**300 mm front opening shipping box**

**Who and why**
- Silicon makers send 25 wafers, 300 x 0.775 mm, by air to chip factories. There a load port removes the door and a robot takes the wafers.

**Goals**
- 200,000 boxes a year, middle price.
- Travels door up in packing foam, which takes freight shocks. Wafers must not rub or rattle, and are touched only at their edge.
- No unfiltered air enters while cabin pressure falls or rises by a quarter in 20 minutes.
- Freight at -20 to 60 °C; washed in pure water.
- Loaded mass at most 9 kg. Hoist and hands each lift it with peaks of 1.5 times its weight.
- At most 400 mm wide (conveyor guides), 370 deep, 375 high (carton).

**Must fit** (x, y from the wafers' axis, door at +y; heights from the pins' feet)
- Port pins, SEMI E57: 12 mm, at (±115, 80) and (0, -120). Radial 90° grooves, apex at 14.5.
- Door, SEMI E62: 365 x 307, centre at 166.5, face at y 166. Two T keys, for slots of 14 x 5.3, at x ±129 turn 90° clockwise to unlock, with at most 2 N·m each, and may pull 40 N each. Port pins of 9 mm at x ±70, heights 271.5 and 61.5.
- Wafers, SEMI M31: pitch 10, first underside at 44, each within 0.5 mm; 4 mm of lifting room.
- Hoist flange, SEMI E47.1: 142 mm square, 35 mm centring cone.
- Conveyor rails: 389 mm over their edges.
- Information pads at (±71, -135) and (±33, -150), which can be filled to code the carrier type.

**Maker**
- A clean-room moulder of plastics and rubber. Our moulds take at most four side slides. Clean-room hands are scarce, so assembly must be quick.

The designer's answer:

**What the loads say**

A wafer weighs 128 g, so 25 weigh 3.2 kg. That leaves 5.8 kg for the box. At the 9 kg limit a lifting peak is 9 × 9.81 × 1.5 = 132 N, and I design flange and handle pair for 150 N each.

Air freight decides more than lifting does. A quarter of an atmosphere on a door of 0.365 × 0.307 m is about 2.8 kN, which no light plastic latch will hold. The box must breathe through filters, and then the latch mainly has to hold back springs and a gasket.

Rubbing metal sheds particles, and screw holes hold wash water. So I want no metal and no screws: pieces click, press in or are welded, apart from two threaded filter caps. Shell, door, shelves and base are antistatic polycarbonate, which is tough in the cold and leads charge away; flange and handles take the plain grade.

**Shelves the shell cannot mould**

The shell is one injection moulding with 3.5 mm walls. Its core leaves through the door opening, and four slides form roof, underside and sides, which uses up our limit. The roof and floor slope by 1.5°, which frees the deep core.

I first think of moulding the wafer shelves into the shell. They would then be drawn front to back. Over the 152 mm of a shelf's side run, 0.6° on both faces adds 3.2 mm of thickness, more than half of the 6 mm between two wafer pads. The side walls also stand about 320 mm apart, well clear of the wafers. So the shelves become two separate supports, drawn sideways, where the same draft over 25 mm costs only 0.5 mm. One mould serves both sides, because the piece is symmetrical and can be turned over. Each has 26 shelves and sits on four tapered pegs that set its height before it is welded.

The three pin grooves go into a separate bottom plate. The shell's floor slopes and lies above the groove apexes, so grooves in the shell itself would hang from it as uneven lumps. In the plate they are thin tents of even wall. They lie inside oval ribs of the shell, and the plate is welded on three spigots.

**Holding silicon by its edge**

With the door off, a wafer lies on four pads 4 mm thick. At 10 mm pitch that leaves 6 - 0.775 = 5.2 mm to lift it.

Leaving the wafers on those pads in freight, with a cushion in the door, would be simpler. But they would rub there. Instead the closing door pushes each wafer back 4.2 mm into V seats, and it climbs 2.6 mm off the pads to the middle of its slot. The rear seats open at 115° and the front ones at 90°. On opening, the steeper rear flanks let go first, and the wafer comes down on its pads.

The front seats sit on 25 pairs of polycarbonate fingers, 7 mm wide and 2.8 mm thick, with the seat 50 mm from the centre line. A bend of 2.2 mm gives 3 × 2350 × 12.8 / 50³ × 2.2 = 1.6 N a finger, about 3 N a wafer. Lifting the rear half of a wafer up its flanks at a friction of 0.4 takes 0.63 × tan(57.5° + 21.8°) × cos 45° = 2.4 N, so it climbs, though without much to spare. Two long ribs in the door stop the fingers after about 2 mm more.

All wafers together push on the door with about 75 N. I allow some 50 N for the gasket and design for 130 N.

**A door that pulls itself shut**

Straight bolts at top and bottom would lock the door but not draw it in. They would need ramps that grind under load. I use four swinging claws. Each key turns a rotary plate, whose two arc slots move two links by 8 mm. A link's fork swings a claw through 60°, out of the door and forward against the front wall of a window in the frame. The crank is 8 mm long and swings equally to both sides, so its lever never falls under 6.9 mm.

Each claw carries 130 / 4 = 33 N about 12 mm from its axle, so its link pushes with about 56 N. On locking, the slots push the pins out by 8 mm over 75°, or on average 6.1 mm per radian: 2 × 56 × 6.1 = 0.7 N·m a key before friction. The other 15° of each slot has a constant radius, so the door's load cannot turn the plate back. Two springy arms on the plate click over bumps near each end.

The plates are acetal and the claws PEEK, which slide without grease. The links are glass-filled PBT, because they are thin and take the push. All lie in two hollows 18 mm deep, under snap-on covers and outside the seal. A key's head turns in behind its cover and can then pull the door away.

A fluororubber gasket presses into a groove in the door, and its lip bends against a flat step in the frame. The door's rim stands on the same step and limits the squeeze. Eight ramps centre the door, with 0.2 mm of play.

**Air, hoist and hands**

The box holds roughly 27 litres, and when the pressure falls by a quarter about 9 litres must leave in 20 minutes, or 0.45 litre a minute. Two bought PTFE membranes, 37 mm across, have about 9 cm² open between their spokes. Each is sealed by a bought 32 x 2 O-ring under a guard and a screwed cap. The guard is keyed, so the turning cap cannot drag the ring round.

The flange slides from the rear under two roof rails until a catch drops. Moulding it on to the shell would put an undercut plate over the roof that the roof slide could not leave. At the edge, 75 N a side on a 34 mm lever gives 2,550 N·mm. On 96 mm of 3 mm plate that is 18 MPa, without counting its ribs.

The handles also slide on from the rear, each with two tongues in loops and two tabs in pockets. The conveyor guides limit them: they end 195 mm from the centre line. If the shell had its full width behind the grips, only about 14 mm would be left for gloved fingers, and a box held by the fingertips can be dropped. So the shell's sides stay at 164 mm from the centre line behind the grips and widen only in front of them: 186.7 - 164.2 = 22.5 mm for fingers, to be tried with large hands in gloves. The loops' rear 8 mm thus stand free of the shell, and the cores that form their slots from behind form this gap too. The wafer supports reach 98 mm forward, so that their front ears are welded where the sides are wide.

**Making it**

At this volume every plastic piece earns an injection mould, and the small latch and filter pieces several cavities each. The gasket is compression moulded, with the flash kept off its sealing side. Threads, barbs and windows come from the tools. The door needs four slides and two unscrewing cores.

Both supports go in through the mouth and are welded, then the bottom plate. Two information plugs press in, and flange and handles click on. In the door go links, claws, plates and covers, then the filters from outside, and gasket and finger retainer from inside. The door goes in unlocked and both keys are turned.

**Check against the brief**

- Size: met. 390 mm wide over the handles against 400, 334.5 deep against 370, 340.2 high from the pins' feet against 375.
- Mass: met, about 4.7 + 3.2 = 7.9 kg loaded against 9.
- Interfaces of base, information pads, keys, port pins, flange and rails: met in their drawn sizes; the rails measure 388.6 mm against 389.
- Door face: not met, by my estimate. Its edge stands at y 165.5 on the stop. On a full load latch and door give, and I estimate that the centre stands about 0.7 mm proud of the docking plane. A thicker door would cost mass and latch room. Still, before release door and latch must be stiffened until the centre gives at most 0.5 mm instead of 0.5 + 0.7 = 1.2 mm, with the fingers set back to keep their bend. The walls and ribs this takes are to be worked out, within the 9 - 7.9 = 1.1 kg that the mass limit leaves. The model doesn't have these changes to door, latch and fingers yet.
- Wafer height within 0.5 mm: to be tested, as it runs through two welded joints. Lifting room: met, 5.2 mm against 4.
- Wafers still and touched only at the edge: the seats do this by their shape. Climbing, and the fingers' force after months under load, are to be tested. Hard freight shocks rely on the foam.
- Key torque: to be tested. With friction and clicks I expect up to 1.6 N·m against 2.
- Key pull of 40 N: designed for 50 N, to be tested.
- Lifting: designed for 150 N against 132 N, to be tested on flange and handles.
- Filtered breathing: to be tested. I expect about 0.5 litre a minute at 2 mbar, which adds some 20 N to the 130 N on the door. Latch and door must be worked out for these 150 N before release.
- Temperature and washing: the materials suit -20 to 60 °C, with the polypropylene as a copolymer; seal and latch are to be tested at both ends.
- Four slides at most: met, shell and door need four each. Quick assembly: clicks and presses, apart from the welds and two caps; to be timed.
- Price: not costed.

design.py (build123d, millimetres) builds the pieces and their assembly, and ends with product, the parts list, where each made piece names the folder of its shop programs. Its other words: bodies: what moves as one, the first standing still; joins: how the copies of a body hold; joints: a tree, each at 0 in the pose drawn; after: joints that move first; holds_by: the pair that keeps a setting, or hand, or load; stops: copies that meet at the end of a range; followers: pushed along until they touch; order: each copy with the way it comes from, and how far; show: about six seconds of the product at work; comes_out: pulls right out; pushed: stays until it is moved on; limbs: a latch, tab or flap that bends as part of its piece; carries: the load of its use; yearly: how many are made in a year; spec: the ratings, loads, sizes and flows of such a product. Part 1 of 2:

FILE: design.py
"""Front opening shipping box for 25 wafers of 300 mm. The origin lies on the wafers' axis; the door faces +y."""

from functools import cache
from math import atan2, cos, degrees, radians, sin, sqrt, tan

from build123d import *


DRAFT = 0.6
PLAY = 0.2
STANDING, HANGING = (Align.CENTER, Align.CENTER, Align.MIN), (Align.CENTER, Align.CENTER, Align.MAX)

# Load port and wafers: SEMI M31, E57 and E62
DATUM = -0.7  # plane of the pins' feet: the lowest ribs just clear it
FACE_Y, MID_Z = 166, DATUM + 166.5  # docking plane and door centre
DOOR_Y = FACE_Y - 0.5  # the door's face on its stop: the latch draws it this far past the plane, and a full load takes that up
PINS = [(115, 80), (-115, 80), (0, -120)]
PIN_REACH, GROOVE_Z, GROOVE_RUN = 0.8, DATUM + 14.5, 3  # each groove runs on past the pin and ends in a cone
WAFER_D, SLOTS, PITCH, FIRST_Z = 300, 25, 10, DATUM + 44
DOOR_W, DOOR_H, DOOR_R = 365, 307, 21
KEY_X, KEY_SLOT = 129, (5.3, 14)
PORT_PIN_D, PORT_PIN_X, PORT_PIN_Y = 9, 70, 105

# Shell
WALL, EDGE_R = 3.5, 6
REAR_Y, SEAL_Y = -166, 139.5
BACK_Y = SEAL_Y - WALL
HALF_H, ROOF_SLOPE = 146, 1.5  # at the frame's back
PLAN = [  # x, y, corner radius, from the curved centre panel to the frame; the sides widen only in front of the grips
    (52.5, -157.5, 6.5), (55, -148.5, 6), (64.5, -144.5, 2), (68, -160, 6.5), (80.5, REAR_Y, 9), (112, REAR_Y, 10),
    (139.3, -118.7, 200), (145.6, -103, 5), (162.7, -86, 6.5), (164.3, 79, 6), (173.5, 88, 6.5), (174.9, 150, 0)]
FRAME, FRAME_EDGE_R, FRAME_ROOT_R = (374.5, 315.4, 25), 5.5, 3
LIP, LIP_T = (385, 327.5, 24), 3
DOOR_GAP, RAMP_AT, RAMP_W, TOP_BLOCK_W = 0.7, 80, 12, 7
RIB_T, RIB_TOP = 2.4, 313
ROOF_RIBS = [[(49, 37), (72, 45), (72, -70)], [(72, -14), (92, -11), (106, -3)]]
ROOF_FINS = [((72, -70), 47), ((106, -3), 45)]  # start and length; they run out in a curve
FIN_ANGLE, FIN_RUN = -57, 26
RAIL_Y, RAIL_X, RAIL_Z = 35, (37.3, 42, 46.4), (313, 317)  # inverted L: head, stem and outside; under and over the head
BEARER_X, BEARER_W = (13.3, 20), 3
OVAL_R, OVAL_T, NOTCH_W = 20.5, 3, 21
POST_AT, POST_D = (35.5, -55), 15.4  # sensing posts
OUTRIGGER_X, OUTRIGGER_Y, OUTRIGGER_TOP = 181, (-83, 125), 30.5
GUSSET, GUSSET_ANGLE = [(135, 26.5), (175, 1.3)], 37
CONVEYOR_X, CONVEYOR_Z = 194.3, (1.3, 5.7)

# Wafer supports
SLOT_X, SUPPORT_T, SUPPORT_FRONT, SUPPORT_H = 151.5, 3, 98, 256
SHELF_T, SHELF_TIP_X, SHELF_R = 2, 126, 140
REST_Y, REST_T = 72, 4  # four pads carry a wafer by its edge, and those of the next shelf limit its lean when the door is up
SUPPORT_Z = FIRST_Z - REST_T / 2 + SLOTS * PITCH / 2
SEAT_AT, SEAT_R, SEAT_DEPTH, SEAT_ANGLE, SEAT_T = 45, 153, 2.9, 115, 3.2  # rear V seats, each side of the centre line; they lift a wafer to the middle of its slot
SEAT_PUSH = (SEAT_R - WAFER_D / 2) / cos(radians(SEAT_AT))  # how far the door pushes a wafer back
LEG_X, LEG_T, TOE_L, EAR_X, BACKING = 100, 2.6, 10, 169, (159.4, -58)  # the leg bears on the shell's rear wall, the backing rib on its side wall
WELDS, WELD_Z = [(163.2, SUPPORT_FRONT - SUPPORT_T, 1), (LEG_X - 1, REAR_Y + WALL + 3, -1)], (-75, 75)  # x, y and the side of the locating peg
PEG_AT, PEG_L = 2.5, 6

# Bottom plate
DECK_Z, DECK_T, RIM_T, RIM_TOP, GUIDE_TOP = 2, 3, 2.4, 13.3, GROOVE_Z + 3
DECK = [(47, -168.5), (47, -10), (82, 38), (64, 63.5), (25, 45)]
SKIRT_TOP = 29.8
WING_X, WING_Y, WING_TOP, WING_FOOT_X = 80, -156, 24.8, 50
PADS, PAD_R, PAD_TOP = [(71, -135), (33, -150)], 14, 14
PLUG_D, PLUG_HEAD, PLUG_BEAD, PLUG_GRIP, PLUG_SLIT = 14, (17.5, 1.5), 0.35, 6, 4.5
TOWERS, TOWER_TOP, TOWER_T, TOWER_R, SPIGOT_R = [(50, 32), (-50, 32), (0, -60)], 8.5, 2.5, 5, 3.3  # welded to the shell's posts
CLAMP_WINDOW, COLLAR_D = (28, 22), 40  # a collar stiffens the window that the port's clamp pulls on

# Robot flange: SEMI E47.1
FLANGE_W, FLANGE_CORNER, FLANGE_Z, FLANGE_T = 142, 13, (332, 336.5, 339.5), 3
NOTCH_DEPTH, NOTCH_OFFSET, CONE_D = 6, 50, 35
NECK_X, NECK_Y, NECK_T, COLUMN_R = 37, 48, 2.4, 10
NECK_RIBS = [(43.5, -20), (46, 5), (48.3, 30)]  # reach and place
POCKET_X, POCKET_Y, FINGER_X = 30, -22, (10, 17.8)
CATCH_W, CATCH_Y, CATCH_Z, BARB = 8.8, -54, 307.2, 0.8

# Handles
HANDLE_Z, HANDLE_H, HANDLE_T = 162, 154.6, 4.4
HANDLE_X = (141.6, 173.6, 192.6, 195)  # plates' tips, inside, parting, outside
HANDLE_Y = (-115, -100, -75, 55, 77)  # plates' tips, their knees, lips, grip, front
HANDLE_R, HANDLE_LIP = 23, 9.5
GRIP_X, GRIP_H, GRIP_R = 186.7, 95.3, 8
TONGUE_X, TONGUE_T, TONGUE_W, TONGUE_Z = 174.5, 3.2, 20, (-62.5, 62.5)
LOOP_Y, LOOP_T, PRONG_W, PRONG_L = (78, 108), 3, 5, 24  # each tongue has two barbed prongs
ANCHOR_X, ANCHOR_Y = (147, 159.5), -82  # a tab on each plate enters a blind pocket in the shell

# Door, in its own frame: x right and y up as the port sees it, z = 0 at the face
DOOR = Plane((0, DOOR_Y, MID_Z), x_dir=(-1, 0, 0), z_dir=(0, 1, 0)).location
DOOR_T, DOOR_TAPER, FLOOR_Z, SEAL_Z = 3, 2, -18, SEAL_Y - DOOR_Y
INNER_Z = FLOOR_Z - DOOR_T
PLATEAU, STACK = (168, 278, 7), Pos(Y=SUPPORT_Z - MID_Z)  # the raised centre lies about the middle slot
DOOR_RIB_T, CROSS_RIBS, CROSS_PITCH, BACKSTOP_X = 2, 8, 3 * PITCH, 43  # cross ribs carry the retainer; two long ribs stop its fingers
GROOVE, GROOVE_RIB, GROOVE_FLOOR = (10, 12.4), 1.8, INNER_Z + 1  # from the door's edge
LIP_TIP, LIP_SQUEEZE, LIP_BACK, LEG_SQUEEZE = 4.2, 2.2, SEAL_Z + 2.2, 0.4
COVER_T, COVER_GAP, COVER_X = 2.5, 1, PLATEAU[0] / 2 + 0.8 - KEY_X
COVER_RIB, COVER_RIB_AT, ISLAND_R = 1.8, (42, 36.5), 11.4
HOOK_W, HOOK_T, HOOK_Z, HOOK_X, HOOK_Y, HOOK_LEAN = 10, 1.8, -14, 26, 45, 0.85
LUG, LUG_H = 1.8, 5  # on the raised centre's wall, for the cover's inner hooks

# Vents
VENTS, VENT_D, VENT_PITCH, VENT_FLOOR = [STACK * Pos(way * BACKSTOP_X, way * 3.5 * CROSS_PITCH) for way in (1, -1)], 44, 1.5, -11
MEMBRANE_D, MEMBRANE_T, CORD, RING_D, RING_ROOM = 37, 0.2, 2, 32, 1.55  # the O-ring is drawn round; the guard squeezes it 22 %
VENT_STEP = VENT_FLOOR + MEMBRANE_T + RING_ROOM
CAP_HEAD, GUARD_D, GUARD_T, GUARD_KEY = (48, 2), 41.6, 1.8, (1.2, 4)

# Latch, about each key
TURN, DWELL, CAM_R, STROKE, CAM_PIN_D = 90, 15, 26, 8, 5
DISC_R, DISC_Z, DISC_T, JOURNAL_D = 35, -14.7, 3, 18
FINGER_R, FINGER_D = 22, 17
ARM_T, ARM_H, CHORD_X, NUB_ANGLE, NUB_R = 2.7, 7, 26, 25, 2.5
ARM_ROOT = (29, 17)
STOP_R, STOP_D, STOP_ANGLE, STOP_LEAD = 31, 4, 58, 7.4
CLICK, CLICK_RAMP, CLICK_LEAD = 1, 10.5, 7  # height, slope and place of the bumps: a key that lags 6 degrees in its socket still carries the arms over
LINK_W, LINK_T, LINK_Z, GUIDE_Y, GUIDE_D = 16, 2.5, -17.5, (55, 105), 5
FORK_T = (3.6, 2.2)  # the prong that holds the door shut, and the one that draws the claw back
AXLE_Y, AXLE_Z, AXLE_D, AXLE_PLAY = 144, -5, 4, 0.3
CLAW_L, CLAW_T, CLAW_SWING, CRANK_R, CRANK_D = 13.3, 3, 60, 8, 3.5
CRANK_Y, CRANK_Z = CRANK_R * cos(radians(CLAW_SWING)), -CRANK_R * sin(radians(CLAW_SWING))
CLAW_WINDOW = (LINK_W + 2, -17, AXLE_Z + CLAW_T / 2)  # width, from and to

# Front retainer, drawn free: a seated wafer bends two fingers and is held with about 3 N
RETAINER_H, RETAINER_T, BAR_W, SPINE_W, KEEL_H = 270.6, 2.4, 40, 12, 5
SPRING_W, SPRING_T, SPRING_Z, SPRING_SLANT, SPRING_BEND = 7, 2.8, -18, 24, 3.4  # the bend includes what latch and door give
FRONT_SEAT_X, FRONT_SEAT_W, FRONT_SEAT_L, FRONT_SEAT_ANGLE = 50, 9, 3.4, 90  # flatter flanks than the rear seats': on opening, a wafer's rear edge comes down first
FRONT_SEAT_Z = sqrt((WAFER_D / 2) ** 2 - FRONT_SEAT_X ** 2) - SEAT_PUSH - DOOR_Y - SPRING_BEND
CLIP_W, CLIP_Z, EYE_Z = 12, -30.3, (-30.5, -27)


def level(z):
    return Plane.XY.offset(z)


def across(y):
    """Sketches in x and z, and extrudes to the rear."""
    return Plane.XZ.offset(-y)


def beside(x):
    """Sketches in y and z, and extrudes to the right."""
    return Plane.YZ.offset(x)


def both_sides(points):
    return [*points, *[(-x, y) for x, y in reversed(points) if x]]


def span(u0, u1, v0, v1, mode=Mode.ADD):
    """A rectangle by its limits."""
    return Polygon((u0, v0), (u1, v0), (u1, v1), (u0, v1), mode=mode)


def door_outline(inset, mode=Mode.ADD):
    return RectangleRounded(DOOR_W - 2 * inset, DOOR_H - 2 * inset, DOOR_R - inset, mode=mode)


def face_at(builder, axis, position):
    """The largest face square to the axis at that position."""
    return builder.faces().filter_by(axis).filter_by_position(axis, position - 0.05, position + 0.05).sort_by(SortBy.AREA)[-1]


def slope(angle):
    return tan(radians(angle))


def polar(radius, angle):
    return radius * cos(radians(angle)), radius * sin(radians(angle))


def roof_z(y):
    return MID_Z + HALF_H - (BACK_Y - y) * slope(ROOF_SLOPE)


def floor_z(y):
    return 2 * MID_Z - roof_z(y)


def grooves():
    """For each port pin: a frame whose x points outward from the middle of the groove, and the pin's travel in it."""
    return [(Pos(Vector(pin) * (1 + PIN_REACH) / 2) * Rot(Z=degrees(atan2(pin[1], pin[0]))), Vector(pin).length * (1 - PIN_REACH)) for pin in PINS]


@cache
def shell_plan(inset=0):
    corners = [(x, y) for x, y, _ in PLAN]
    with BuildSketch() as plan:
        with BuildLine():
            Polyline(both_sides(corners))
            ThreePointArc(corners[0], (0, REAR_Y), (-corners[0][0], corners[0][1]))
        make_face()
        for x, y, radius in PLAN[:-1]:
            fillet([v for v in plan.vertices() if abs(abs(v.X) - x) + abs(v.Y - y) < 0.01], radius)
        if inset:
            offset(amount=-inset, kind=Kind.INTERSECTION)
    return plan.sketch


@cache
def shell_body(inset=0):
    """The shell behind its frame, solid, less inset all round."""
    with BuildPart() as body:
        extrude(shell_plan(inset), 2 * MID_Z, dir=(0, 0, 1))
        for way in (1, -1):
            split(bisect_by=Plane((0, BACK_Y, MID_Z + way * (HALF_H - inset)), z_dir=(0, slope(ROOF_SLOPE), -way)))
        lids = [face for face in body.faces() if abs(face.normal_at().Z) > 0.9]
        fillet([edge for face in lids for edge in face.edges().sort_by(Axis.Y)[:-1]], EDGE_R - inset)
    return body.part


def shell_room(inset=WALL, gap=DOOR_GAP):
    """The space for wafers and door."""
    with BuildPart() as room:
        with BuildSketch(across(FACE_Y)):
            with Locations((0, MID_Z)):
                door_outline(-gap)
        extrude(amount=FACE_Y - BACK_Y - inset, taper=1)
        add(shell_body(inset))
    return room.part


def outrigger():
    """Conveyor rail on a hollow bracket."""
    inner, (rear, front), (low, high) = 125, OUTRIGGER_Y, CONVEYOR_Z
    rear_at = lambda x: rear + (x - OUTRIGGER_X) * slope(GUSSET_ANGLE)
    with BuildPart() as bracket:
        with BuildSketch(level(OUTRIGGER_TOP + 1)) as plan:
            Polygon((inner, rear_at(inner)), (OUTRIGGER_X, rear), (OUTRIGGER_X, front), (inner, front))
            fillet(plan.vertices().group_by(Axis.X)[-1], 12)
        extrude(amount=low - OUTRIGGER_TOP - 1, taper=DRAFT)
        split(bisect_by=Plane((OUTRIGGER_X, 0, OUTRIGGER_TOP - PLAY), z_dir=(-slope(DRAFT), 0, -1)))
        fillet(bracket.faces().sort_by(Axis.Z)[-1].edges().sort_by(Axis.X)[1:], 3)
        with BuildSketch(level(low)) as rail:
            Polygon((GUSSET[1][0], rear_at(GUSSET[1][0]) + 1), (CONVEYOR_X, rear_at(CONVEYOR_X) + 1), (CONVEYOR_X, front - 12), (GUSSET[1][0], front - 4))
            fillet(rail.vertices().group_by(Axis.X)[-1], 6)
        extrude(amount=high - low)
        with BuildSketch(across(front)):
            Polygon((OUTRIGGER_X, high), (CONVEYOR_X + 1, high - PLAY), (CONVEYOR_X + 1, high + 1), (OUTRIGGER_X, high + 1))
        extrude(amount=FACE_Y - REAR_Y, mode=Mode.SUBTRACT)
        with BuildSketch(level(low)) as hollow:
            x = OUTRIGGER_X - WALL
            Polygon((inner - 5, rear_at(inner - 5) + 4.4), (x, rear_at(x) + 4.4), (x, front - WALL), (inner - 5, front - WALL))
            fillet(hollow.vertices().group_by(Axis.X)[-1], 9)
        extrude(amount=OUTRIGGER_TOP - WALL - low, taper=DRAFT, mode=Mode.SUBTRACT)
        with BuildSketch(across(FACE_Y)):
            Polygon(*GUSSET, (inner - 5, low), (inner - 5, GUSSET[0][1]))
        extrude(amount=FACE_Y - REAR_Y, mode=Mode.SUBTRACT)
    return bracket.part


def loop_slots(length):
    """The openings of the right handle's two loops."""
    with BuildPart() as slots:
        with BuildSketch(across(LOOP_Y[1] + 1)):
            with Locations(*[(TONGUE_X + TONGUE_T / 2, HANDLE_Z + z) for z in TONGUE_Z]):
                Rectangle(TONGUE_T + 2 * PLAY, TONGUE_W + 2 * PLAY)
        extrude(amount=length, taper=-DRAFT)
    return slots.part


def anchor_pockets(wall=0):
    """The pockets for the right handle's tabs, or the blisters round them."""
    with BuildPart() as pockets:
        with BuildSketch(across(ANCHOR_Y + 0.5 + wall)):
            with Locations(*[(sum(ANCHOR_X) / 2, HANDLE_Z + way * (HANDLE_H - HANDLE_T) / 2) for way in (1, -1)]):
                Rectangle(ANCHOR_X[1] - ANCHOR_X[0] + 0.6 + 2 * wall, HANDLE_T - 0.4 + 2 * wall)
        extrude(amount=24, taper=-DRAFT)
    return pockets.part


def shell_outside():
    """Ribs, flange rail, outrigger and handle loops of the right side. Their roots reach into the shell."""
    root = roof_z(REAR_Y)
    with BuildPart() as side:
        for path in ROOF_RIBS:
            with BuildSketch(level(root)):
                with BuildLine():
                    FilletPolyline(path, radius=6)
                    offset(amount=RIB_T / 2 + 0.1)
                make_face()
            extrude(amount=RIB_TOP - root, taper=1)
        for start, length in ROOF_FINS:
            with BuildPart(mode=Mode.PRIVATE) as fin:
                with BuildSketch(level(root)):
                    span(0, length, -RIB_T / 2, RIB_T / 2)
                extrude(amount=RIB_TOP - root, taper=1)
                with BuildSketch(across(RIB_T)):
                    span(0, length - FIN_RUN, root, RIB_TOP + 1)
                    with Locations((length - FIN_RUN, RIB_TOP - 36)):
                        Circle(36)
                extrude(amount=2 * RIB_T, mode=Mode.INTERSECT)
            add(Pos(start) * Rot(Z=FIN_ANGLE) * fin.part)
        (head, stem, outside), (under, over) = RAIL_X, RAIL_Z
        with BuildSketch(across(RAIL_Y)):
            Polygon((stem, root), (outside, root), (outside, over), (head, over), (head, under), (stem, under))
        extrude(amount=2 * RAIL_Y, taper=DRAFT)
        with BuildSketch(level(root)):
            Polygon((stem + 1, -RAIL_Y - 1), (outside + 1, -RAIL_Y - 1), (outside + 1, 5 - RAIL_Y))
        extrude(amount=over - root, mode=Mode.SUBTRACT)
        with BuildSketch(level(root)):
            with Locations(*[(x, -8) for x in BEARER_X]):
                Rectangle(BEARER_W + 0.4, 96)
        extrude(amount=RAIL_Z[0] - root, taper=1.5)
        with BuildSketch(beside(BEARER_X[0] - BEARER_W)):
            Polygon((-57, root), (-NECK_Y, RAIL_Z[0] + 1), (-57, RAIL_Z[0] + 1))
        extrude(amount=15, mode=Mode.SUBTRACT)
        add(outrigger())
        with BuildSketch(beside(TONGUE_X - 3)):
            with Locations(*[(sum(LOOP_Y) / 2, HANDLE_Z + z) for z in TONGUE_Z]):
                Rectangle(LOOP_Y[1] - LOOP_Y[0], TONGUE_W + 2 * (LOOP_T + 2 * PLAY))
        extrude(amount=3 + TONGUE_T + PLAY + LOOP_T, taper=1)
        add(loop_slots(LOOP_Y[1] - LOOP_Y[0] + 2), mode=Mode.SUBTRACT)
    return side.part


def shell_underside():
    """Oval ribs round the pin guides, sensing posts and posts for the bottom plate. Their roots reach into the shell."""
    root = floor_z(REAR_Y) + 2
    with BuildPart() as under:
        for place, travel in grooves():
            with BuildSketch(level(root) * place):
                SlotCenterToCenter(travel, 2 * OVAL_R)
                SlotCenterToCenter(travel, 2 * (OVAL_R - OVAL_T), mode=Mode.SUBTRACT)
            extrude(amount=-root, taper=DRAFT)
            with BuildSketch(place):
                span(-travel / 2 - OVAL_R - 2, -travel / 2, -NOTCH_W / 2, NOTCH_W / 2)
            extrude(amount=DECK_Z + DECK_T + 0.5, taper=3, mode=Mode.SUBTRACT)
            with BuildSketch(level(root) * place):
                SlotCenterToCenter(travel, OVAL_T)
            extrude(amount=GUIDE_TOP - root, taper=1)
        with BuildSketch(level(root)):
            with Locations(*both_sides([POST_AT])):
                Circle(POST_D / 2)
                Circle(POST_D / 2 - RIB_T, mode=Mode.SUBTRACT)
        extrude(amount=-root, taper=DRAFT)
        for radius, end, mode in ((SPIGOT_R + 1.3, TOWER_TOP, Mode.ADD), (SPIGOT_R, TOWER_TOP - TOWER_T, Mode.ADD), (SPIGOT_R - 1.6, 0, Mode.SUBTRACT)):
            with BuildSketch(level(root)):
                with Locations(*TOWERS):
                    Circle(radius)
            extrude(amount=end - root, taper=DRAFT if mode == Mode.ADD else -DRAFT, mode=mode)
    return under.part


def shell_inside():
    """Four T seats to which the right wafer support is welded, each with a tapered peg that sets its height."""
    with BuildPart() as inside:
        for x, y, way in WELDS:
            with BuildSketch(across(y)):
                with Locations(*[(x, SUPPORT_Z + z) for z in WELD_Z]):
                    Rectangle(RIB_T, 14)
                    span(0, way * (PEG_AT + PEG_L + 0.5), -RIB_T / 2, RIB_T / 2)
            extrude(amount=16, taper=-DRAFT)
            with BuildSketch(across(y)):
                with Locations(*[(x + way * (PEG_AT + PEG_L / 2), SUPPORT_Z + z) for z in WELD_Z]):
                    Rectangle(PEG_L, RIB_T)
            extrude(amount=-SUPPORT_T - 1, taper=10)
        add(anchor_pockets(RIB_T))
        add(shell_body(WALL - 1), mode=Mode.INTERSECT)
    return inside.part


def frame_ramps():
    """Eight ramps centre the door in the frame, and a block at the top keeps it from going in upside down."""
    rim = lambda z: PLAY + z * slope(DOOR_TAPER)
    with BuildPart(mode=Mode.PRIVATE) as ramp:
        with BuildSketch(Plane.XZ):
            Polygon((DOOR_GAP + 0.5, -1), (rim(-7), -7), (rim(SEAL_Z - 1), SEAL_Z - 1), (DOOR_GAP + 0.5, SEAL_Z - 1))
        extrude(amount=RAMP_W / 2, both=True)
    with BuildPart() as ramps:
        with Locations(*[Rot(Z=90 * n) * Pos((DOOR_W, DOOR_H)[n % 2] / 2, y) for n in range(4) for y in (RAMP_AT, -RAMP_AT)]):
            add(ramp.part)
        with BuildSketch(level(SEAL_Z - 1)):
            span(-TOP_BLOCK_W / 2, TOP_BLOCK_W / 2, DOOR_H / 2 - DOOR_T, DOOR_H / 2 + 1.5)
        extrude(amount=INNER_Z - SEAL_Z, taper=2)
    return DOOR * ramps.part


def claw_windows():
    """Four openings through the frame, outside the seal."""
    width, low, high = CLAW_WINDOW
    with BuildPart() as windows:
        for way in (1, -1):
            with BuildSketch(level(MID_Z + way * DOOR_H / 2)):
                with Locations((KEY_X, DOOR_Y), (-KEY_X, DOOR_Y)):
                    span(-width / 2, width / 2, low, high)
            extrude(amount=way * 4.5, taper=-DRAFT)
    return windows.part


def make_shell():
    with BuildPart() as shell:
        with BuildSketch(across(FACE_Y - 1)):
            with Locations((0, MID_Z)):
                RectangleRounded(*FRAME)
        extrude(amount=FACE_Y - 1 - BACK_Y, taper=DRAFT)
        fillet(shell.faces().sort_by(Axis.Y)[0].edges(), FRAME_EDGE_R)
        add(shell_body())
        fillet(face_at(shell, Axis.Y, BACK_Y).inner_wires()[0].edges(), FRAME_ROOT_R)
        for y, inset in ((FACE_Y, 0), (FACE_Y - LIP_T + 0.2, 0), (FACE_Y - LIP_T - 0.05, 8)):
            with BuildSketch(across(y)):
                with Locations((0, MID_Z)):
                    RectangleRounded(LIP[0] - 2 * inset, LIP[1] - 2 * inset, LIP[2] - inset / 8)
        loft(ruled=True)
        with BuildSketch(beside(0)):  # ramp for the flange's catch
            stop = CATCH_Y - PLAY
            Polygon((stop, roof_z(REAR_Y)), (stop, CATCH_Z + BARB), (stop - 1, CATCH_Z + BARB), (stop - 14, roof_z(REAR_Y)))
        extrude(amount=CATCH_W / 2 + 2, both=True)
        side = shell_outside()
        add([side, side.mirror(Plane.YZ), shell_underside()])
        add(shell_room(), mode=Mode.SUBTRACT)
        fillet(face_at(shell, Axis.Y, SEAL_Y).outer_wire().edges(), 1)
        fillet(face_at(shell, Axis.Y, SEAL_Y).inner_wires()[0].edges(), 2)
        inside = shell_inside()
        add([inside, inside.mirror(Plane.YZ), frame_ramps()])
        add([claw_windows(), anchor_pockets(), anchor_pockets().mirror(Plane.YZ)], mode=Mode.SUBTRACT)
    return shell.part


def seat_plane(beyond=0):
    """Touches the apexes of the right rear seats; its normal points to the wafers' axis."""
    inward = Vector(polar(1, 90 + SEAT_AT))
    return Plane(-inward * (SEAT_R + beyond), x_dir=(0, 0, 1), z_dir=inward)


def shelf():
    """One shelf with its pads, which have ramps to lead a wafer in. Both have their thickness where the wafer's edge lies on the pads."""
    with BuildPart() as ledge:
        for x in (SLOT_X, SHELF_TIP_X):
            rise = (x - sqrt((WAFER_D / 2) ** 2 - REST_Y ** 2)) * slope(DRAFT)
            face = both_sides([(REST_Y + y, thickness / 2 + rise) for y, thickness in ((-3, SHELF_T), (-0.5, REST_T), (0.5, REST_T), (4, SHELF_T - 0.6))][::-1])
            with BuildSketch(beside(x)):
                Polygon(*face, *[(-y, -z) for y, z in face])
        loft(ruled=True)
        Cylinder(SHELF_R, PITCH, mode=Mode.SUBTRACT)
        split(bisect_by=seat_plane(0.1))
    return ledge.part


def make_wafer_support():
    """Shelves, a wall pleated into V seats, and a leg. One piece serves both sides, turned over. The origin lies at its mid height."""
    half, back, (_, ear_y, _), (_, toe_y, _) = SUPPORT_H / 2, SLOT_X + SUPPORT_T, *WELDS
    mouth = SEAT_DEPTH * slope(SEAT_ANGLE / 2)
    pleats = [(-half, SEAT_DEPTH), *[((n - (SLOTS - 1) / 2) * PITCH + z, rise) for n in range(SLOTS) for z, rise in ((-mouth, SEAT_DEPTH), (0, 0), (mouth, SEAT_DEPTH))], (half, SEAT_DEPTH)]
    with BuildPart() as support:
        for x, thickness, ends, keep in ((SLOT_X, SUPPORT_T, (-SUPPORT_FRONT, SUPPORT_FRONT), Keep.TOP), (LEG_X, LEG_T, (toe_y, 0), Keep.BOTTOM)):  # side wall and leg
            with BuildPart():
                with BuildSketch(beside(x)):
                    span(*ends, -half, half)
                extrude(amount=thickness)
                split(bisect_by=seat_plane(0.1), keep=keep)
        for root, end, y, thickness in ((back, BACKING[0], BACKING[1], RIB_T), (back, EAR_X, ear_y, SUPPORT_T - 0.1), (LEG_X, LEG_X - TOE_L, toe_y, SUPPORT_T)):  # backing rib, ear and toe
            with BuildSketch(beside(root)):
                span(y, y + thickness, 2 - half, half - 2)
            extrude(amount=end - root, taper=DRAFT)
        for x, y, way in WELDS:
            with BuildSketch(beside(x + way * (PEG_AT - 0.1))):
                with Locations(*[(y, z) for z in WELD_Z]):
                    Rectangle(3 * SUPPORT_T, RIB_T + 0.1)
            extrude(amount=way * (PEG_L + 2), taper=-DRAFT, mode=Mode.SUBTRACT)
        with BuildPart():
            with BuildSketch(seat_plane() * Plane.XZ.location):
                Polygon(*pleats, *[(z, rise - SEAT_T) for z, rise in reversed(pleats)])
            extrude(amount=SUPPORT_FRONT, both=True)
            split(bisect_by=beside(LEG_X))
            split(bisect_by=beside(back), keep=Keep.BOTTOM)
        ledge = shelf()
        add([Pos(Z=(n - SLOTS / 2) * PITCH) * ledge for n in range(SLOTS + 1)])
    return support.part


def make_bottom_plate():
    """Three V guides for the pins of SEMI E57, the clamp's window and four information pads."""
    top, (side, rear) = DECK_Z + DECK_T, DECK[0]
    with BuildPart() as plate:
        with BuildSketch(level(DECK_Z)) as deck:
            Polygon(both_sides(DECK))
            fillet(deck.vertices(), 1.5)
        extrude(amount=RIM_TOP - DECK_Z, taper=DRAFT)
        with BuildSketch(level(top)):
            Polygon(both_sides(DECK))
            offset(amount=-RIM_T - PLAY, kind=Kind.INTERSECTION)
        extrude(amount=RIM_TOP, taper=-DRAFT, mode=Mode.SUBTRACT)
        fillet(face_at(plate, Axis.Z, top).edges(), 0.8)
        with BuildSketch(level(DECK_Z)) as skirt:
            span(-side, side, rear, rear + DECK_T)
            fillet(skirt.vertices().group_by(Axis.Y)[0], 1.5)
        extrude(amount=SKIRT_TOP - DECK_Z, taper=DRAFT)
        with BuildPart(mode=Mode.PRIVATE) as wing:
            with BuildSketch(level(DECK_Z)) as wall:
                span(side - 1.5, WING_X, WING_Y, WING_Y + 5)
                fillet(wall.vertices().group_by(Axis.X)[-1].sort_by(Axis.Y)[0], 4.5)
                span(side - 2, WING_X - 3, WING_Y + DECK_T, WING_Y + 6, Mode.SUBTRACT)
            extrude(amount=WING_TOP - DECK_Z, taper=DRAFT)
            with BuildSketch(level(DECK_Z)):  # web from wing to pad
                span(PADS[0][0] - RIM_T, PADS[0][0], WING_Y + 2, PADS[0][1] - PAD_R + 1.5)
            extrude(amount=PAD_TOP - DECK_Z, taper=DRAFT)
            with BuildSketch(across(WING_Y + 5.2)):
                Polygon((WING_FOOT_X, DECK_Z), (WING_X + 1, DECK_Z), (WING_X + 1, RIM_TOP), (WING_X - 2, RIM_TOP))
            extrude(amount=7, mode=Mode.SUBTRACT)
            with BuildSketch(level(DECK_Z)):
                span(side - 1, PADS[0][0], PADS[0][1] - 10, PADS[0][1] + 10)
            extrude(amount=DECK_T, taper=1)
            with BuildSketch(level(DECK_Z)):
                with Locations(PADS[0]):
                    Circle(PAD_R)
            extrude(amount=PAD_TOP - DECK_Z, taper=DRAFT)
            with BuildSketch(level(top + 1)):
                with Locations(PADS[0]):
                    Circle(PAD_R - RIM_T)
            extrude(amount=PAD_TOP, taper=-1, mode=Mode.SUBTRACT)
            with BuildSketch(level(top)):
                with Locations(PADS[1]):
                    Circle(PLUG_HEAD[0] / 2 + 2)
            extrude(amount=1)
            with BuildSketch(level(top)):
                with Locations(*PADS):
                    Circle(PLUG_D / 2 + 2.2)
            extrude(amount=PLUG_GRIP - DECK_T, taper=1)
            with BuildSketch(level(DECK_Z), mode=Mode.PRIVATE) as notches:  # a blade goes in here to lift the plug
                with Locations(*both_sides(PADS)):
                    span(-2, 2, 0, PLUG_HEAD[0] / 2 + 2.4)
        add([wing.part, wing.part.mirror(Plane.YZ)])
        with Locations(*[Pos(x, y, DECK_Z) * Rot(X=180) for x, y in both_sides(PADS)]):
            CounterBoreHole(PLUG_D / 2, PLUG_HEAD[0] / 2 + PLAY, PLUG_HEAD[1], PLUG_GRIP)
        extrude(notches.sketch, PLUG_GRIP, dir=(0, 0, 1), taper=-DRAFT, mode=Mode.SUBTRACT)
        place, travel = grooves()[2]
        with BuildSketch(level(DECK_Z) * place):
            SlotCenterToCenter(travel, 2 * OVAL_R + 0.6)
        extrude(amount=2 * DECK_T, mode=Mode.SUBTRACT)
        for place, travel in grooves():
            with BuildSketch(level(DECK_Z) * place):
                SlotCenterToCenter(travel, 2 * (OVAL_R - OVAL_T))
                span(-travel / 2 - OVAL_R - 4, 0, 1 - NOTCH_W / 2, NOTCH_W / 2 - 1)
            extrude(amount=DECK_T, taper=1)
            for apex, heights, mode in ((GUIDE_TOP + 1.3, (top, GUIDE_TOP), Mode.ADD), (GROOVE_Z, (0, GROOVE_Z - 0.4), Mode.SUBTRACT)):
                for z in heights:
                    with BuildSketch(level(z) * place):
                        SlotCenterToCenter(travel + 2 * GROOVE_RUN, 2 * (apex - z))
                loft(ruled=True, mode=mode)
        with BuildSketch(level(top)):
            with Locations(*TOWERS):
                Circle(TOWER_R + TOWER_T)
        extrude(amount=TOWER_TOP - top, taper=1)
        with BuildSketch(level(DECK_Z)):
            with Locations(*TOWERS):
                Circle(TOWER_R)
        extrude(amount=TOWER_TOP - TOWER_T - DECK_Z, taper=1, mode=Mode.SUBTRACT)
        with BuildSketch(level(DECK_Z)):
            Circle(COLLAR_D / 2)
            Circle(COLLAR_D / 2 - RIM_T, mode=Mode.SUBTRACT)
        extrude(amount=-DECK_Z, taper=1)
        with BuildSketch(level(DECK_Z)):
            RectangleRounded(*CLAMP_WINDOW, 4)
            with Locations(*TOWERS):
                Circle(SPIGOT_R - 0.1)
            with Locations(*both_sides([POST_AT])):
                Circle(POST_D / 2 + 0.4)
        extrude(amount=TOWER_TOP, mode=Mode.SUBTRACT)
    return plate.part


def plug_slits():
    with BuildPart() as slits:
        with BuildSketch(level(PLUG_HEAD[1])):
            Rectangle(PLUG_HEAD[0] - 1, PLUG_SLIT)
            Rectangle(PLUG_SLIT, PLUG_HEAD[0] - 1)
        extrude(amount=2 * PLUG_GRIP, taper=-3)
    return slits.part


def make_info_plug():
    """Fills an information pad and holds by four ramped legs."""
    shank, (head, head_t), bead = PLUG_D / 2 - 0.1, PLUG_HEAD, PLUG_D / 2 + PLUG_BEAD
    with BuildPart() as plug:
        with BuildSketch(Plane.XZ):
            Polygon((0, 0), (head / 2, 0), (head / 2, head_t), (shank, head_t), (shank, PLUG_GRIP), (bead, PLUG_GRIP + 0.4), (bead, PLUG_GRIP + 0.7),
                    (shank - 0.3, PLUG_GRIP + 3), (shank - 1.1, PLUG_GRIP + 3), (shank - 1.2, head_t), (0, head_t))
        revolve(axis=Axis.Z)
        add(plug_slits(), mode=Mode.SUBTRACT)
    return plug.part


def neck_plan(t=0):
    """The flange's neck, less t all round: round columns, two slanted walls, two fingers and a curved middle."""
    (inner, outer), column, rear = FINGER_X, POCKET_X + 1.3 + COLUMN_R - t, t - NECK_Y
    with BuildSketch() as plan:
        with BuildLine():
            half = FilletPolyline(
                (inner - 0.5 + t, POCKET_Y + 3 + t), (inner + t, rear), (outer - 0.5 - t, rear), (outer - t, POCKET_Y - 4 + 3 * t), (POCKET_X + t / 2, rear + 2 + t / 2), (POCKET_X + t / 2 + 0.1, rear),
                (column, rear), (column, -RAIL_Y - PLAY - t), (NECK_X - t, -RAIL_Y - PLAY - t), (NECK_X - t, -rear), (0, -rear), radius=[0, 0, 0, 0, 0, COLUMN_R - 2 * t, 0, 0, 6 - t])
            mirror(about=Plane.YZ)
            ThreePointArc(half @ 0, (0, POCKET_Y + t), (0.5 - inner - t, POCKET_Y + 3 + t))
        make_face()
    return plan.sketch


def make_robot_flange():
    """Top flange of SEMI E47.1. Its ledges slide under the roof rails, and its catch drops in front of the roof's ramp."""
    (under, line, top), half, (base, sill), foot = FLANGE_Z, FLANGE_W / 2, RAIL_Z, CATCH_Z
    with BuildPart() as flange:
        with BuildSketch(level(line)) as outline:
            Rectangle(FLANGE_W, FLANGE_W)
            chamfer(outline.vertices(), FLANGE_CORNER)
            with Locations((0, -half), (NOTCH_OFFSET, -half), (0, half), (half, 0), (-half, 0)):
                RegularPolygon(NOTCH_DEPTH, 4, mode=Mode.SUBTRACT)
        rim = outline.sketch
        extrude(amount=top - line, taper=2)
        extrude(rim, under - line - 1, taper=-DRAFT)
        for z, width in ((under - 0.4, 60), (under + 0.2, FLANGE_W + 2), (top, FLANGE_W + 2)):  # the underside rises outward
            with BuildSketch(level(z)):
                Rectangle(width, width)
        loft(ruled=True, mode=Mode.INTERSECT)
        with BuildSketch(level(under + FLANGE_T)):
            add(outline.sketch_local)
            offset(amount=-FLANGE_T, kind=Kind.INTERSECTION)
            with PolarLocations(0, 2, angular_range=180):
                Rectangle(2 * FLANGE_W, RIB_T, rotation=45, mode=Mode.SUBTRACT)
            Circle(CONE_D / 2 + FLANGE_T, mode=Mode.SUBTRACT)
        extrude(amount=top - under, taper=-2, mode=Mode.SUBTRACT)
        fillet(flange.edges().filter_by_position(Axis.Z, under + FLANGE_T - 0.05, under + FLANGE_T + 0.05), 0.8)
        extrude(neck_plan().moved(Pos(Z=base)), under - base + 1)
        with BuildPart(mode=Mode.PRIVATE) as side:
            with BuildSketch(level(roof_z(-NECK_Y) + 0.4)):
                span(POCKET_X - 0.8, NECK_X + 0.5, -NECK_Y + 0.1, -NECK_Y + RIB_T)
            extrude(amount=base - roof_z(-NECK_Y))
            for y, wedge in ((RAIL_Y, 0), (-RAIL_Y - 2, (2 * RAIL_Y + 2) * slope(DRAFT))):
                with BuildSketch(across(y)):
                    Polygon((NECK_X - NECK_T, base - 3.5), (RAIL_X[1] - 0.3, base - 3.3), (RAIL_X[1] - 0.3, base - 0.2 + wedge), (NECK_X - 0.1, base - 0.1 + wedge), (NECK_X - 0.1, base + 1), (NECK_X - NECK_T, base + 1))
            loft()
            for reach, y in NECK_RIBS:
                with BuildSketch(beside(NECK_X - 1)):
                    span(y - RIB_T / 2, y + RIB_T / 2, sill, under + 1)
                extrude(amount=reach - NECK_X + 1, taper=1)
            with BuildSketch(across(POCKET_Y + 3.5)):
                span(CATCH_W / 2 + 0.6, POCKET_X + 0.5, base, sill + 0.3)
                span(CATCH_W / 2 + 0.6, CATCH_W / 2 + 3.2, base, sill + 4)
            extrude(amount=POCKET_Y + 3.5 + NECK_Y, taper=DRAFT)
        add([side.part, side.part.mirror(Plane.YZ)])
        loft([neck_plan(NECK_T).moved(Pos(Z=base - 4)), neck_plan(NECK_T + 0.25).moved(Pos(Z=under + 0.1))], mode=Mode.SUBTRACT)
        with Locations((0, 0, line)):  # centring cone for the hoist
            Cone(CONE_D / 2 + 0.5, CONE_D / 2 + 0.3, 6, align=HANGING, mode=Mode.SUBTRACT)
            Cone(CONE_D / 2 - 10, CONE_D / 2 + 1, 11, align=HANGING)
        with Locations((0, 0, top)):
            Cone(CONE_D / 2 - 11, CONE_D / 2, 11, align=HANGING, mode=Mode.SUBTRACT)
        with BuildSketch(beside(0)):
            Polygon((POCKET_Y + 1, sill + 0.3), (-NECK_Y - 1, sill), (-NECK_Y - 1, foot + 3.6), (CATCH_Y, foot + 1.2), (CATCH_Y, foot), (-NECK_Y + 0.5, foot),
                    (-NECK_Y + 2, foot + 1.5), (-NECK_Y + 2.2, sill - 3), (POCKET_Y + 1, sill - 3))
        catch = extrude(amount=CATCH_W, both=True, mode=Mode.PRIVATE)
        with BuildSketch(across(POCKET_Y + 1)):
            Polygon(both_sides([(CATCH_W / 2 + 3, foot - 1), (CATCH_W / 2, foot + 3.5), (CATCH_W / 2, sill + 1)]))
        add(catch & extrude(amount=POCKET_Y - CATCH_Y + 2, taper=1, mode=Mode.PRIVATE))
    return flange.part


def make_right_handle():
    """A C of two plates and a grip, open towards the rear. The origin lies at its mid height."""
    (tip, inside, parting, outside), (rear, knee, lips, grip, front), half = HANDLE_X, HANDLE_Y, HANDLE_H / 2
    with BuildPart() as handle:
        with BuildSketch(beside(parting)) as band:
            span(rear - 5, grip + HANDLE_T, -half, half)
            fillet(band.vertices().group_by(Axis.X)[-1], HANDLE_R + HANDLE_T)
            with Locations((grip - 200, 0)):
                RectangleRounded(400, HANDLE_H - 2 * HANDLE_T, HANDLE_R, mode=Mode.SUBTRACT)
        extrude(amount=tip - parting, taper=DRAFT)
        with BuildSketch(level(-half)) as plan:
            Polygon((tip, rear + 0.3), (tip + 13.5, rear), (parting, knee), (parting, front), (inside, front), (inside, grip - HANDLE_R), (tip, grip - HANDLE_R))
            fillet(plan.vertices().group_by(Axis.Y)[0].sort_by(Axis.X)[-1], 7)
            add(shell_plan(-0.4), mode=Mode.SUBTRACT)
            Polygon((ANCHOR_X[0] - 0.4, -104), (ANCHOR_X[1], -104), (ANCHOR_X[1], ANCHOR_Y), (ANCHOR_X[0], ANCHOR_Y - 0.2))
            with Locations((ANCHOR_X[1] + 1.8, ANCHOR_Y - 7.5)):
                Circle(2, mode=Mode.SUBTRACT)
        extrude(amount=HANDLE_H, mode=Mode.INTERSECT)
        ends = [face for face in handle.faces() if face.center().Y < knee and face.normal_at().Y < -0.5]
        fillet([edge for face in ends for edge in face.edges() if abs(edge.tangent_at().Z) < 0.5], 1.5)
        with BuildSketch(beside(parting)) as web:
            span(lips, front, -half - HANDLE_LIP, half)
            with Locations((grip - 200, -HANDLE_LIP / 2)):
                RectangleRounded(400, HANDLE_H - 2 * HANDLE_T - HANDLE_LIP, HANDLE_R, mode=Mode.SUBTRACT)
            fillet(web.vertices().group_by(Axis.Y)[0], 8)
            fillet(web.vertices().group_by(Axis.X)[0].sort_by(Axis.Y)[-2], 8)
        cheek = web.sketch
        extrude(amount=-2.1, taper=DRAFT)
        extrude(cheek, outside - parting)
        fillet(handle.faces().sort_by(Axis.X)[-1].edges(), 2)
        for x, lean in ((parting, 0), (inside, 1)):
            with BuildSketch(beside(x)):
                span(front - 3.5 + 1.2 * lean, front + lean, lean / 4 - half, half - lean / 4)
        loft()
        with BuildSketch(beside(parting - 1)):
            with Locations(*[((grip + front) / 2, way * (GRIP_H / 2 + 1.5)) for way in (1, -1)]):
                Rectangle(front - grip - 4, 2.8)
        extrude(amount=inside - parting + 1, taper=DRAFT)
        with BuildSketch(across(front + 2)):
            with Locations((GRIP_X - 25, 0)):
                RectangleRounded(50, GRIP_H, GRIP_R)
        extrude(amount=front - grip + 4, mode=Mode.SUBTRACT)
        catch, edge = LOOP_Y[1] + PLAY / 2, TONGUE_W / 2
        barb, root, nose, slit = edge + PLAY + BARB, catch - PRONG_L, catch + 6, edge - PRONG_W
        prong = [(front, edge), (catch, edge), (catch, barb), (catch + 1, barb), (nose, edge - 1), (nose, slit), (root, slit), (root, slit - 2), (nose, slit - 2)]
        with BuildSketch(beside(TONGUE_X)):
            with Locations((0, TONGUE_Z[1])):
                Polygon(*prong, *[(y, -z) for y, z in reversed(prong)])
            mirror(about=Plane.XZ)
        extrude(amount=TONGUE_T, taper=DRAFT)
    return handle.part


def make_left_handle():
    return make_right_handle().mirror(Plane.YZ)


def rim_hooks():
    """Places of the right cover's outer hooks, about its key; x points out through the door's rim."""
    inset = DOOR_T + COVER_GAP
    return [*[Pos(DOOR_W / 2 - inset - KEY_X, y) for y in (HOOK_Y, -HOOK_Y)],
            *[Pos(x, way * (DOOR_H / 2 - inset)) * Rot(Z=90 * way) for x in (HOOK_X, -HOOK_X) for way in (1, -1)]]


INNER_HOOKS = [Pos(PLATEAU[0] / 2 + LUG + HOOK_LEAN - KEY_X, y) * Rot(Z=180) for y in (HOOK_Y, -HOOK_Y)]
KEYS = [Pos(KEY_X, 0), Pos(-KEY_X, 0) * Rot(Z=180)]
ENDS = [key * Rot(Z=turn) for key in KEYS for turn in (0, 180)]


def door_windows(reach):
    """Openings in the rim for claws and cover hooks, and the eyes for the retainer's hooks."""
    with BuildPart() as windows:
        for hook in [key * hook for key in KEYS for hook in rim_hooks()]:
            with BuildSketch(hook * beside(-0.3).location):
                span(-HOOK_W / 2 - 0.1, HOOK_W / 2 + 0.1, FLOOR_Z + 0.2, HOOK_Z + PLAY)
            extrude(amount=reach)
        for end in ENDS:
            with BuildSketch(end * across(DOOR_H / 2 - DOOR_T - 1.2).location):
                span(-CLAW_WINDOW[0] / 2, CLAW_WINDOW[0] / 2, FLOOR_Z + 0.2, 0)
            extrude(amount=-reach)
        for turn in (0, 180):
            with BuildSketch(STACK * Rot(Z=turn) * across(PLATEAU[1] / 2 - DOOR_T - 0.5).location):
                span(-CLIP_W / 2 - PLAY, CLIP_W / 2 + PLAY, *EYE_Z)
            extrude(amount=-reach)
    return windows.part


def vent_windows():
    """Eight openings between spokes that back the membrane."""
    with BuildSketch() as windows:
        Circle(RING_D / 2 - 1.2)
        Circle(4.5, mode=Mode.SUBTRACT)
        with PolarLocations(0, 4, angular_range=180):
            Rectangle(RING_D, DOOR_RIB_T + 0.2, mode=Mode.SUBTRACT)
    return windows.sketch


def make_door():
    """Door of SEMI E62: a dish with a raised, ribbed centre between two latch hollows."""
    width, height, radius = PLATEAU
    with BuildPart() as door:
        with BuildSketch():
            door_outline(0)
        extrude(amount=SEAL_Z, taper=DOOR_TAPER)
        with BuildSketch():
            door_outline(DOOR_T)
            with Locations(STACK):
                RectangleRounded(*PLATEAU, mode=Mode.SUBTRACT)
        extrude(amount=FLOOR_Z, taper=DRAFT, mode=Mode.SUBTRACT)
        fillet(face_at(door, Axis.Z, FLOOR_Z).edges(), 1)
        with BuildSketch(level(SEAL_Z)):
            door_outline(DOOR_T - 0.2)
        extrude(amount=INNER_Z - SEAL_Z, taper=2, mode=Mode.SUBTRACT)
        with BuildSketch(level(INNER_Z)):  # notch for the block in the frame's top
            span(-TOP_BLOCK_W / 2 - 0.5, TOP_BLOCK_W / 2 + 0.5, DOOR_H / 2 - DOOR_T - 1, DOOR_H / 2)
        extrude(amount=SEAL_Z - INNER_Z, taper=-2, mode=Mode.SUBTRACT)
        with BuildSketch(level(INNER_Z) * STACK):
            RectangleRounded(width - 2 * DOOR_T + 0.4, height - 2 * DOOR_T + 0.4, radius - DOOR_T)
        extrude(amount=-INNER_Z - DOOR_T, taper=DRAFT, mode=Mode.SUBTRACT)
        fillet(face_at(door, Axis.Z, -DOOR_T).edges(), 0.8)
        with BuildSketch(level(-DOOR_T) * STACK):
            with GridLocations(0, CROSS_PITCH, 1, CROSS_RIBS):
                Rectangle(width - DOOR_T, DOOR_RIB_T)
        cross = extrude(amount=SPRING_Z + SPRING_T + DOOR_T, taper=DRAFT, mode=Mode.PRIVATE)
        with BuildSketch(level(SPRING_Z + SPRING_T + KEEL_H + 0.3)):  # slots for the retainer's keel
            Rectangle(RETAINER_T + PLAY, height)
        add(cross - extrude(amount=FLOOR_Z, taper=-1, mode=Mode.PRIVATE))
        with BuildSketch(level(-DOOR_T) * STACK):
            with GridLocations(2 * BACKSTOP_X, 0, 2, 1):
                Rectangle(DOOR_RIB_T, height - DOOR_T)
        extrude(amount=INNER_Z + DOOR_T, taper=DRAFT)
        with BuildSketch(level(INNER_Z)):
            door_outline(GROOVE[0])
            door_outline(GROOVE[1], Mode.SUBTRACT)
        extrude(amount=GROOVE_FLOOR - INNER_Z, mode=Mode.SUBTRACT)
        for inset, rise in ((GROOVE[0] - GROOVE_RIB, 2.5), (GROOVE[1], 3)):
            with BuildSketch(level(INNER_Z)):
                door_outline(inset)
                door_outline(inset + GROOVE_RIB, Mode.SUBTRACT)
            extrude(amount=-rise, taper=DRAFT)
        with BuildSketch(level(INNER_Z) * STACK):
            with GridLocations(0, height - 2 * DOOR_T + 2.6, 1, 2):
                Rectangle(CLIP_W + 8, 2.2)
        extrude(amount=EYE_Z[0] - 3 - INNER_Z, taper=DRAFT)
        for z, wall, depth, taper in ((-DOOR_T, 2.6, 12, DRAFT), (0, 0.3, 12, DRAFT), (0, 1.3, 1.5, 45)):  # boss, hole and lead-in for each of the port's pins
            with BuildSketch(level(z)):
                with Locations((-PORT_PIN_X, PORT_PIN_Y)):
                    Circle(PORT_PIN_D / 2 + wall)
                with Locations((PORT_PIN_X, -PORT_PIN_Y)):
                    SlotCenterToCenter(3, PORT_PIN_D + 2 * wall, rotation=-56)
            extrude(amount=-depth, taper=taper, mode=Mode.ADD if z else Mode.SUBTRACT)
        with BuildSketch(level(-DOOR_T)):
            with Locations(*VENTS):
                Circle(CAP_HEAD[0] / 2 + 1.6)
        extrude(amount=VENT_FLOOR + 0.5, taper=1)
        with Locations(*VENTS):
            CounterBoreHole(VENT_D / 2, CAP_HEAD[0] / 2 + 0.5, CAP_HEAD[1] + 0.3, -VENT_STEP)
            Hole(MEMBRANE_D / 2 + PLAY, -VENT_FLOOR)
        with BuildSketch(level(VENT_STEP)):  # notches that keep the guard from turning
            with Locations(*VENTS):
                Rectangle(GUARD_D + 2 * PLAY, GUARD_KEY[1] + 2 * PLAY)
        extrude(amount=-GUARD_KEY[0] - PLAY, mode=Mode.SUBTRACT)
        with BuildSketch(level(VENT_FLOOR)):
            with Locations(*VENTS):
                add(vent_windows())
        extrude(amount=-DOOR_T, mode=Mode.SUBTRACT)
        with BuildPart(mode=Mode.PRIVATE) as lug:
            with BuildSketch(Plane.XZ):
                Polygon((HOOK_LEAN, HOOK_Z + PLAY), (HOOK_LEAN + LUG, HOOK_Z + PLAY), (HOOK_LEAN + LUG, HOOK_Z + LUG_H), (HOOK_LEAN, HOOK_Z + 1.5))
            extrude(amount=HOOK_W / 2, both=True)
        with Locations(*[key * hook for key in KEYS for hook in INNER_HOOKS]):
            add(lug.part)
        with BuildSketch(mode=Mode.PRIVATE) as bump:
            Polygon((0, 0), (5 * slope(CLICK_RAMP), -5), (2.5, -5), (2.5, 5), (5 * slope(CLICK_RAMP), 5))
        with BuildPart(mode=Mode.PRIVATE) as fittings:  # half of what carries one latch
            with BuildSketch(level(FLOOR_Z)):
                for x in (-5, 5):
                    span(x - 1, x + 1, JOURNAL_D, AXLE_Y - 6)
            extrude(amount=LINK_Z - FLOOR_Z)
            with BuildSketch(level(FLOOR_Z)):
                with Locations(*[(0, y) for y in GUIDE_Y]):
                    Circle(GUIDE_D / 2)
            extrude(amount=DISC_Z - FLOOR_Z, taper=1)
            with BuildSketch(level(FLOOR_Z)):
                for angle in (NUB_ANGLE - CLICK_LEAD, NUB_ANGLE - TURN + CLICK_LEAD):
                    with PolarLocations(DISC_R + NUB_R - CLICK, 1, angle):
                        add(bump.sketch)
            extrude(amount=DISC_Z + ARM_H / 2 - FLOOR_Z, taper=DRAFT)
            with BuildSketch(level(FLOOR_Z)):
                with Locations(*[polar(STOP_R, angle) for angle in (STOP_ANGLE + STOP_LEAD, STOP_ANGLE - TURN - STOP_LEAD)]):
                    Circle(STOP_D / 2)
            extrude(amount=DISC_Z - FLOOR_Z - 0.3)
            with BuildSketch(level(FLOOR_Z)):
                for x in (-LINK_W / 2 - 1.9, LINK_W / 2 + 1.9):
                    span(x - 1.5, x + 1.5, AXLE_Y - 6, DOOR_H / 2 - 2)
            extrude(amount=-COVER_T - 0.1 - FLOOR_Z, taper=DRAFT)
            with BuildSketch(beside(0)):
                with Locations((AXLE_Y - AXLE_PLAY / 2, AXLE_Z + 2 + AXLE_PLAY / 2)):  # the axle bears on the floor and the outer side
                    SlotCenterToCenter(4, AXLE_D + AXLE_PLAY, rotation=90)
            extrude(amount=LINK_W, both=True, mode=Mode.SUBTRACT)
        with Locations(*ENDS):
            add(fittings.part)
        with BuildSketch(level(FLOOR_Z)):
            with Locations(*KEYS):
                Circle(JOURNAL_D / 2 - PLAY)
                Circle(JOURNAL_D / 2 - PLAY - 2, mode=Mode.SUBTRACT)
        extrude(amount=DISC_Z - FLOOR_Z - 0.3)
        add(door_windows(6), mode=Mode.SUBTRACT)
    return door.part


def make_rotary_plate():
    """Drawn locked. Its socket has the key slot's size of SEMI E62."""
    top, under_cover = DISC_Z + DISC_T, -COVER_T - 0.3
    with BuildPart() as plate:
        with BuildSketch(level(DISC_Z)):
            Circle(DISC_R)
            Rectangle(2 * CHORD_X, 2 * DISC_R + 2, mode=Mode.INTERSECT)
        extrude(amount=DISC_T)
        with BuildSketch(level(DISC_Z)) as arm:
            with BuildLine():
                path = CenterArc((0, 0), DISC_R - ARM_T / 2, -48, NUB_ANGLE + 49)
            SlotArc(path, ARM_T - 0.1)
            with PolarLocations(DISC_R, 1, NUB_ANGLE):
                Circle(NUB_R)
            add(arm.sketch_local.rotate(Axis.Z, 180))
        extrude(amount=ARM_H, taper=DRAFT)
        with BuildSketch(level(DISC_Z)):
            Circle(JOURNAL_D / 2 + 2)
            Circle(JOURNAL_D / 2, mode=Mode.SUBTRACT)
        extrude(amount=FLOOR_Z - DISC_Z, taper=DRAFT)
        with BuildSketch(level(DISC_Z)):
            with PolarLocations(STOP_R, 2, STOP_ANGLE):
                Circle(STOP_D / 2)
        extrude(amount=FLOOR_Z - DISC_Z + 0.3)
        with BuildSketch(level(top)):  # key socket and ribbed finger holes
            RectangleRounded(KEY_SLOT[0] + 3.8, KEY_SLOT[1] + 3.8, 2.7)
            with PolarLocations(FINGER_R, 2, 45):
                Circle(FINGER_D / 2 + 1.7)
        extrude(amount=under_cover - top, taper=DRAFT)
        for wider, depth, taper in ((0.25, under_cover - DISC_Z, DRAFT), (1.2, 1, 35)):  # the holes and their lead-ins
            with BuildSketch(level(under_cover)):
                Rectangle(KEY_SLOT[0] + wider, KEY_SLOT[1] + wider)
                with PolarLocations(FINGER_R, 2, 45):
                    Circle((FINGER_D + wider) / 2)
            extrude(amount=-depth, taper=taper, mode=Mode.SUBTRACT)
        with BuildSketch(level(DISC_Z)) as cam:
            with BuildLine() as track:
                dwell = CenterArc((0, 0), CAM_R + PLAY, 88.5, DWELL + 1.5)
                TangentArc(dwell @ 1, polar(CAM_R - STROKE - PLAY - 0.15, 92 + TURN), tangent=dwell % 1)
            SlotArc(track.wire(), CAM_PIN_D + 2 * PLAY)
            add(cam.sketch_local.rotate(Axis.Z, 180))
        extrude(amount=DISC_T, mode=Mode.SUBTRACT)
    return plate.part

def make_link():
    """A channel that pushes the claw's crank; the fork's play lies on the idle side. The origin lies over its cam pin."""
    fork, top, half = AXLE_Y + CRANK_Y - CAM_R + PLAY / 2, LINK_Z + LINK_T, LINK_W / 2
    reach = (CRANK_D + PLAY) / 2
    with BuildPart() as link:
        with BuildSketch(level(LINK_Z)):
            Polygon(both_sides([(4.5, 0), (half, 4), (half, fork + reach + FORK_T[1]), (2, fork + reach + FORK_T[1]), (2, fork - reach - FORK_T[0] - 0.5)]))
            Circle(4.5)
            with Locations(*[(0, y - CAM_R + STROKE / 2) for y in GUIDE_Y]):
                SlotCenterToCenter(STROKE + 1, GUIDE_D + 2 * PLAY, rotation=90, mode=Mode.SUBTRACT)
        extrude(amount=LINK_T)
        with BuildSketch(level(top)):
            Circle(CAM_PIN_D / 2)
        extrude(amount=DISC_Z + DISC_T + 0.3 - top, taper=DRAFT)
        with BuildSketch(level(top)):
            for x in (-half, 2):
                span(x, x + half - 2, fork - reach - FORK_T[0], fork - reach)
                span(x, x + half - 2, fork + reach, fork + reach + FORK_T[1])
            for x in (-half, half - 2):
                span(x, x + 2, DISC_R + STROKE + 2 - CAM_R, fork - reach - 1)
        extrude(amount=AXLE_Z + CRANK_Z + reach - top, taper=DRAFT)
    return link.part
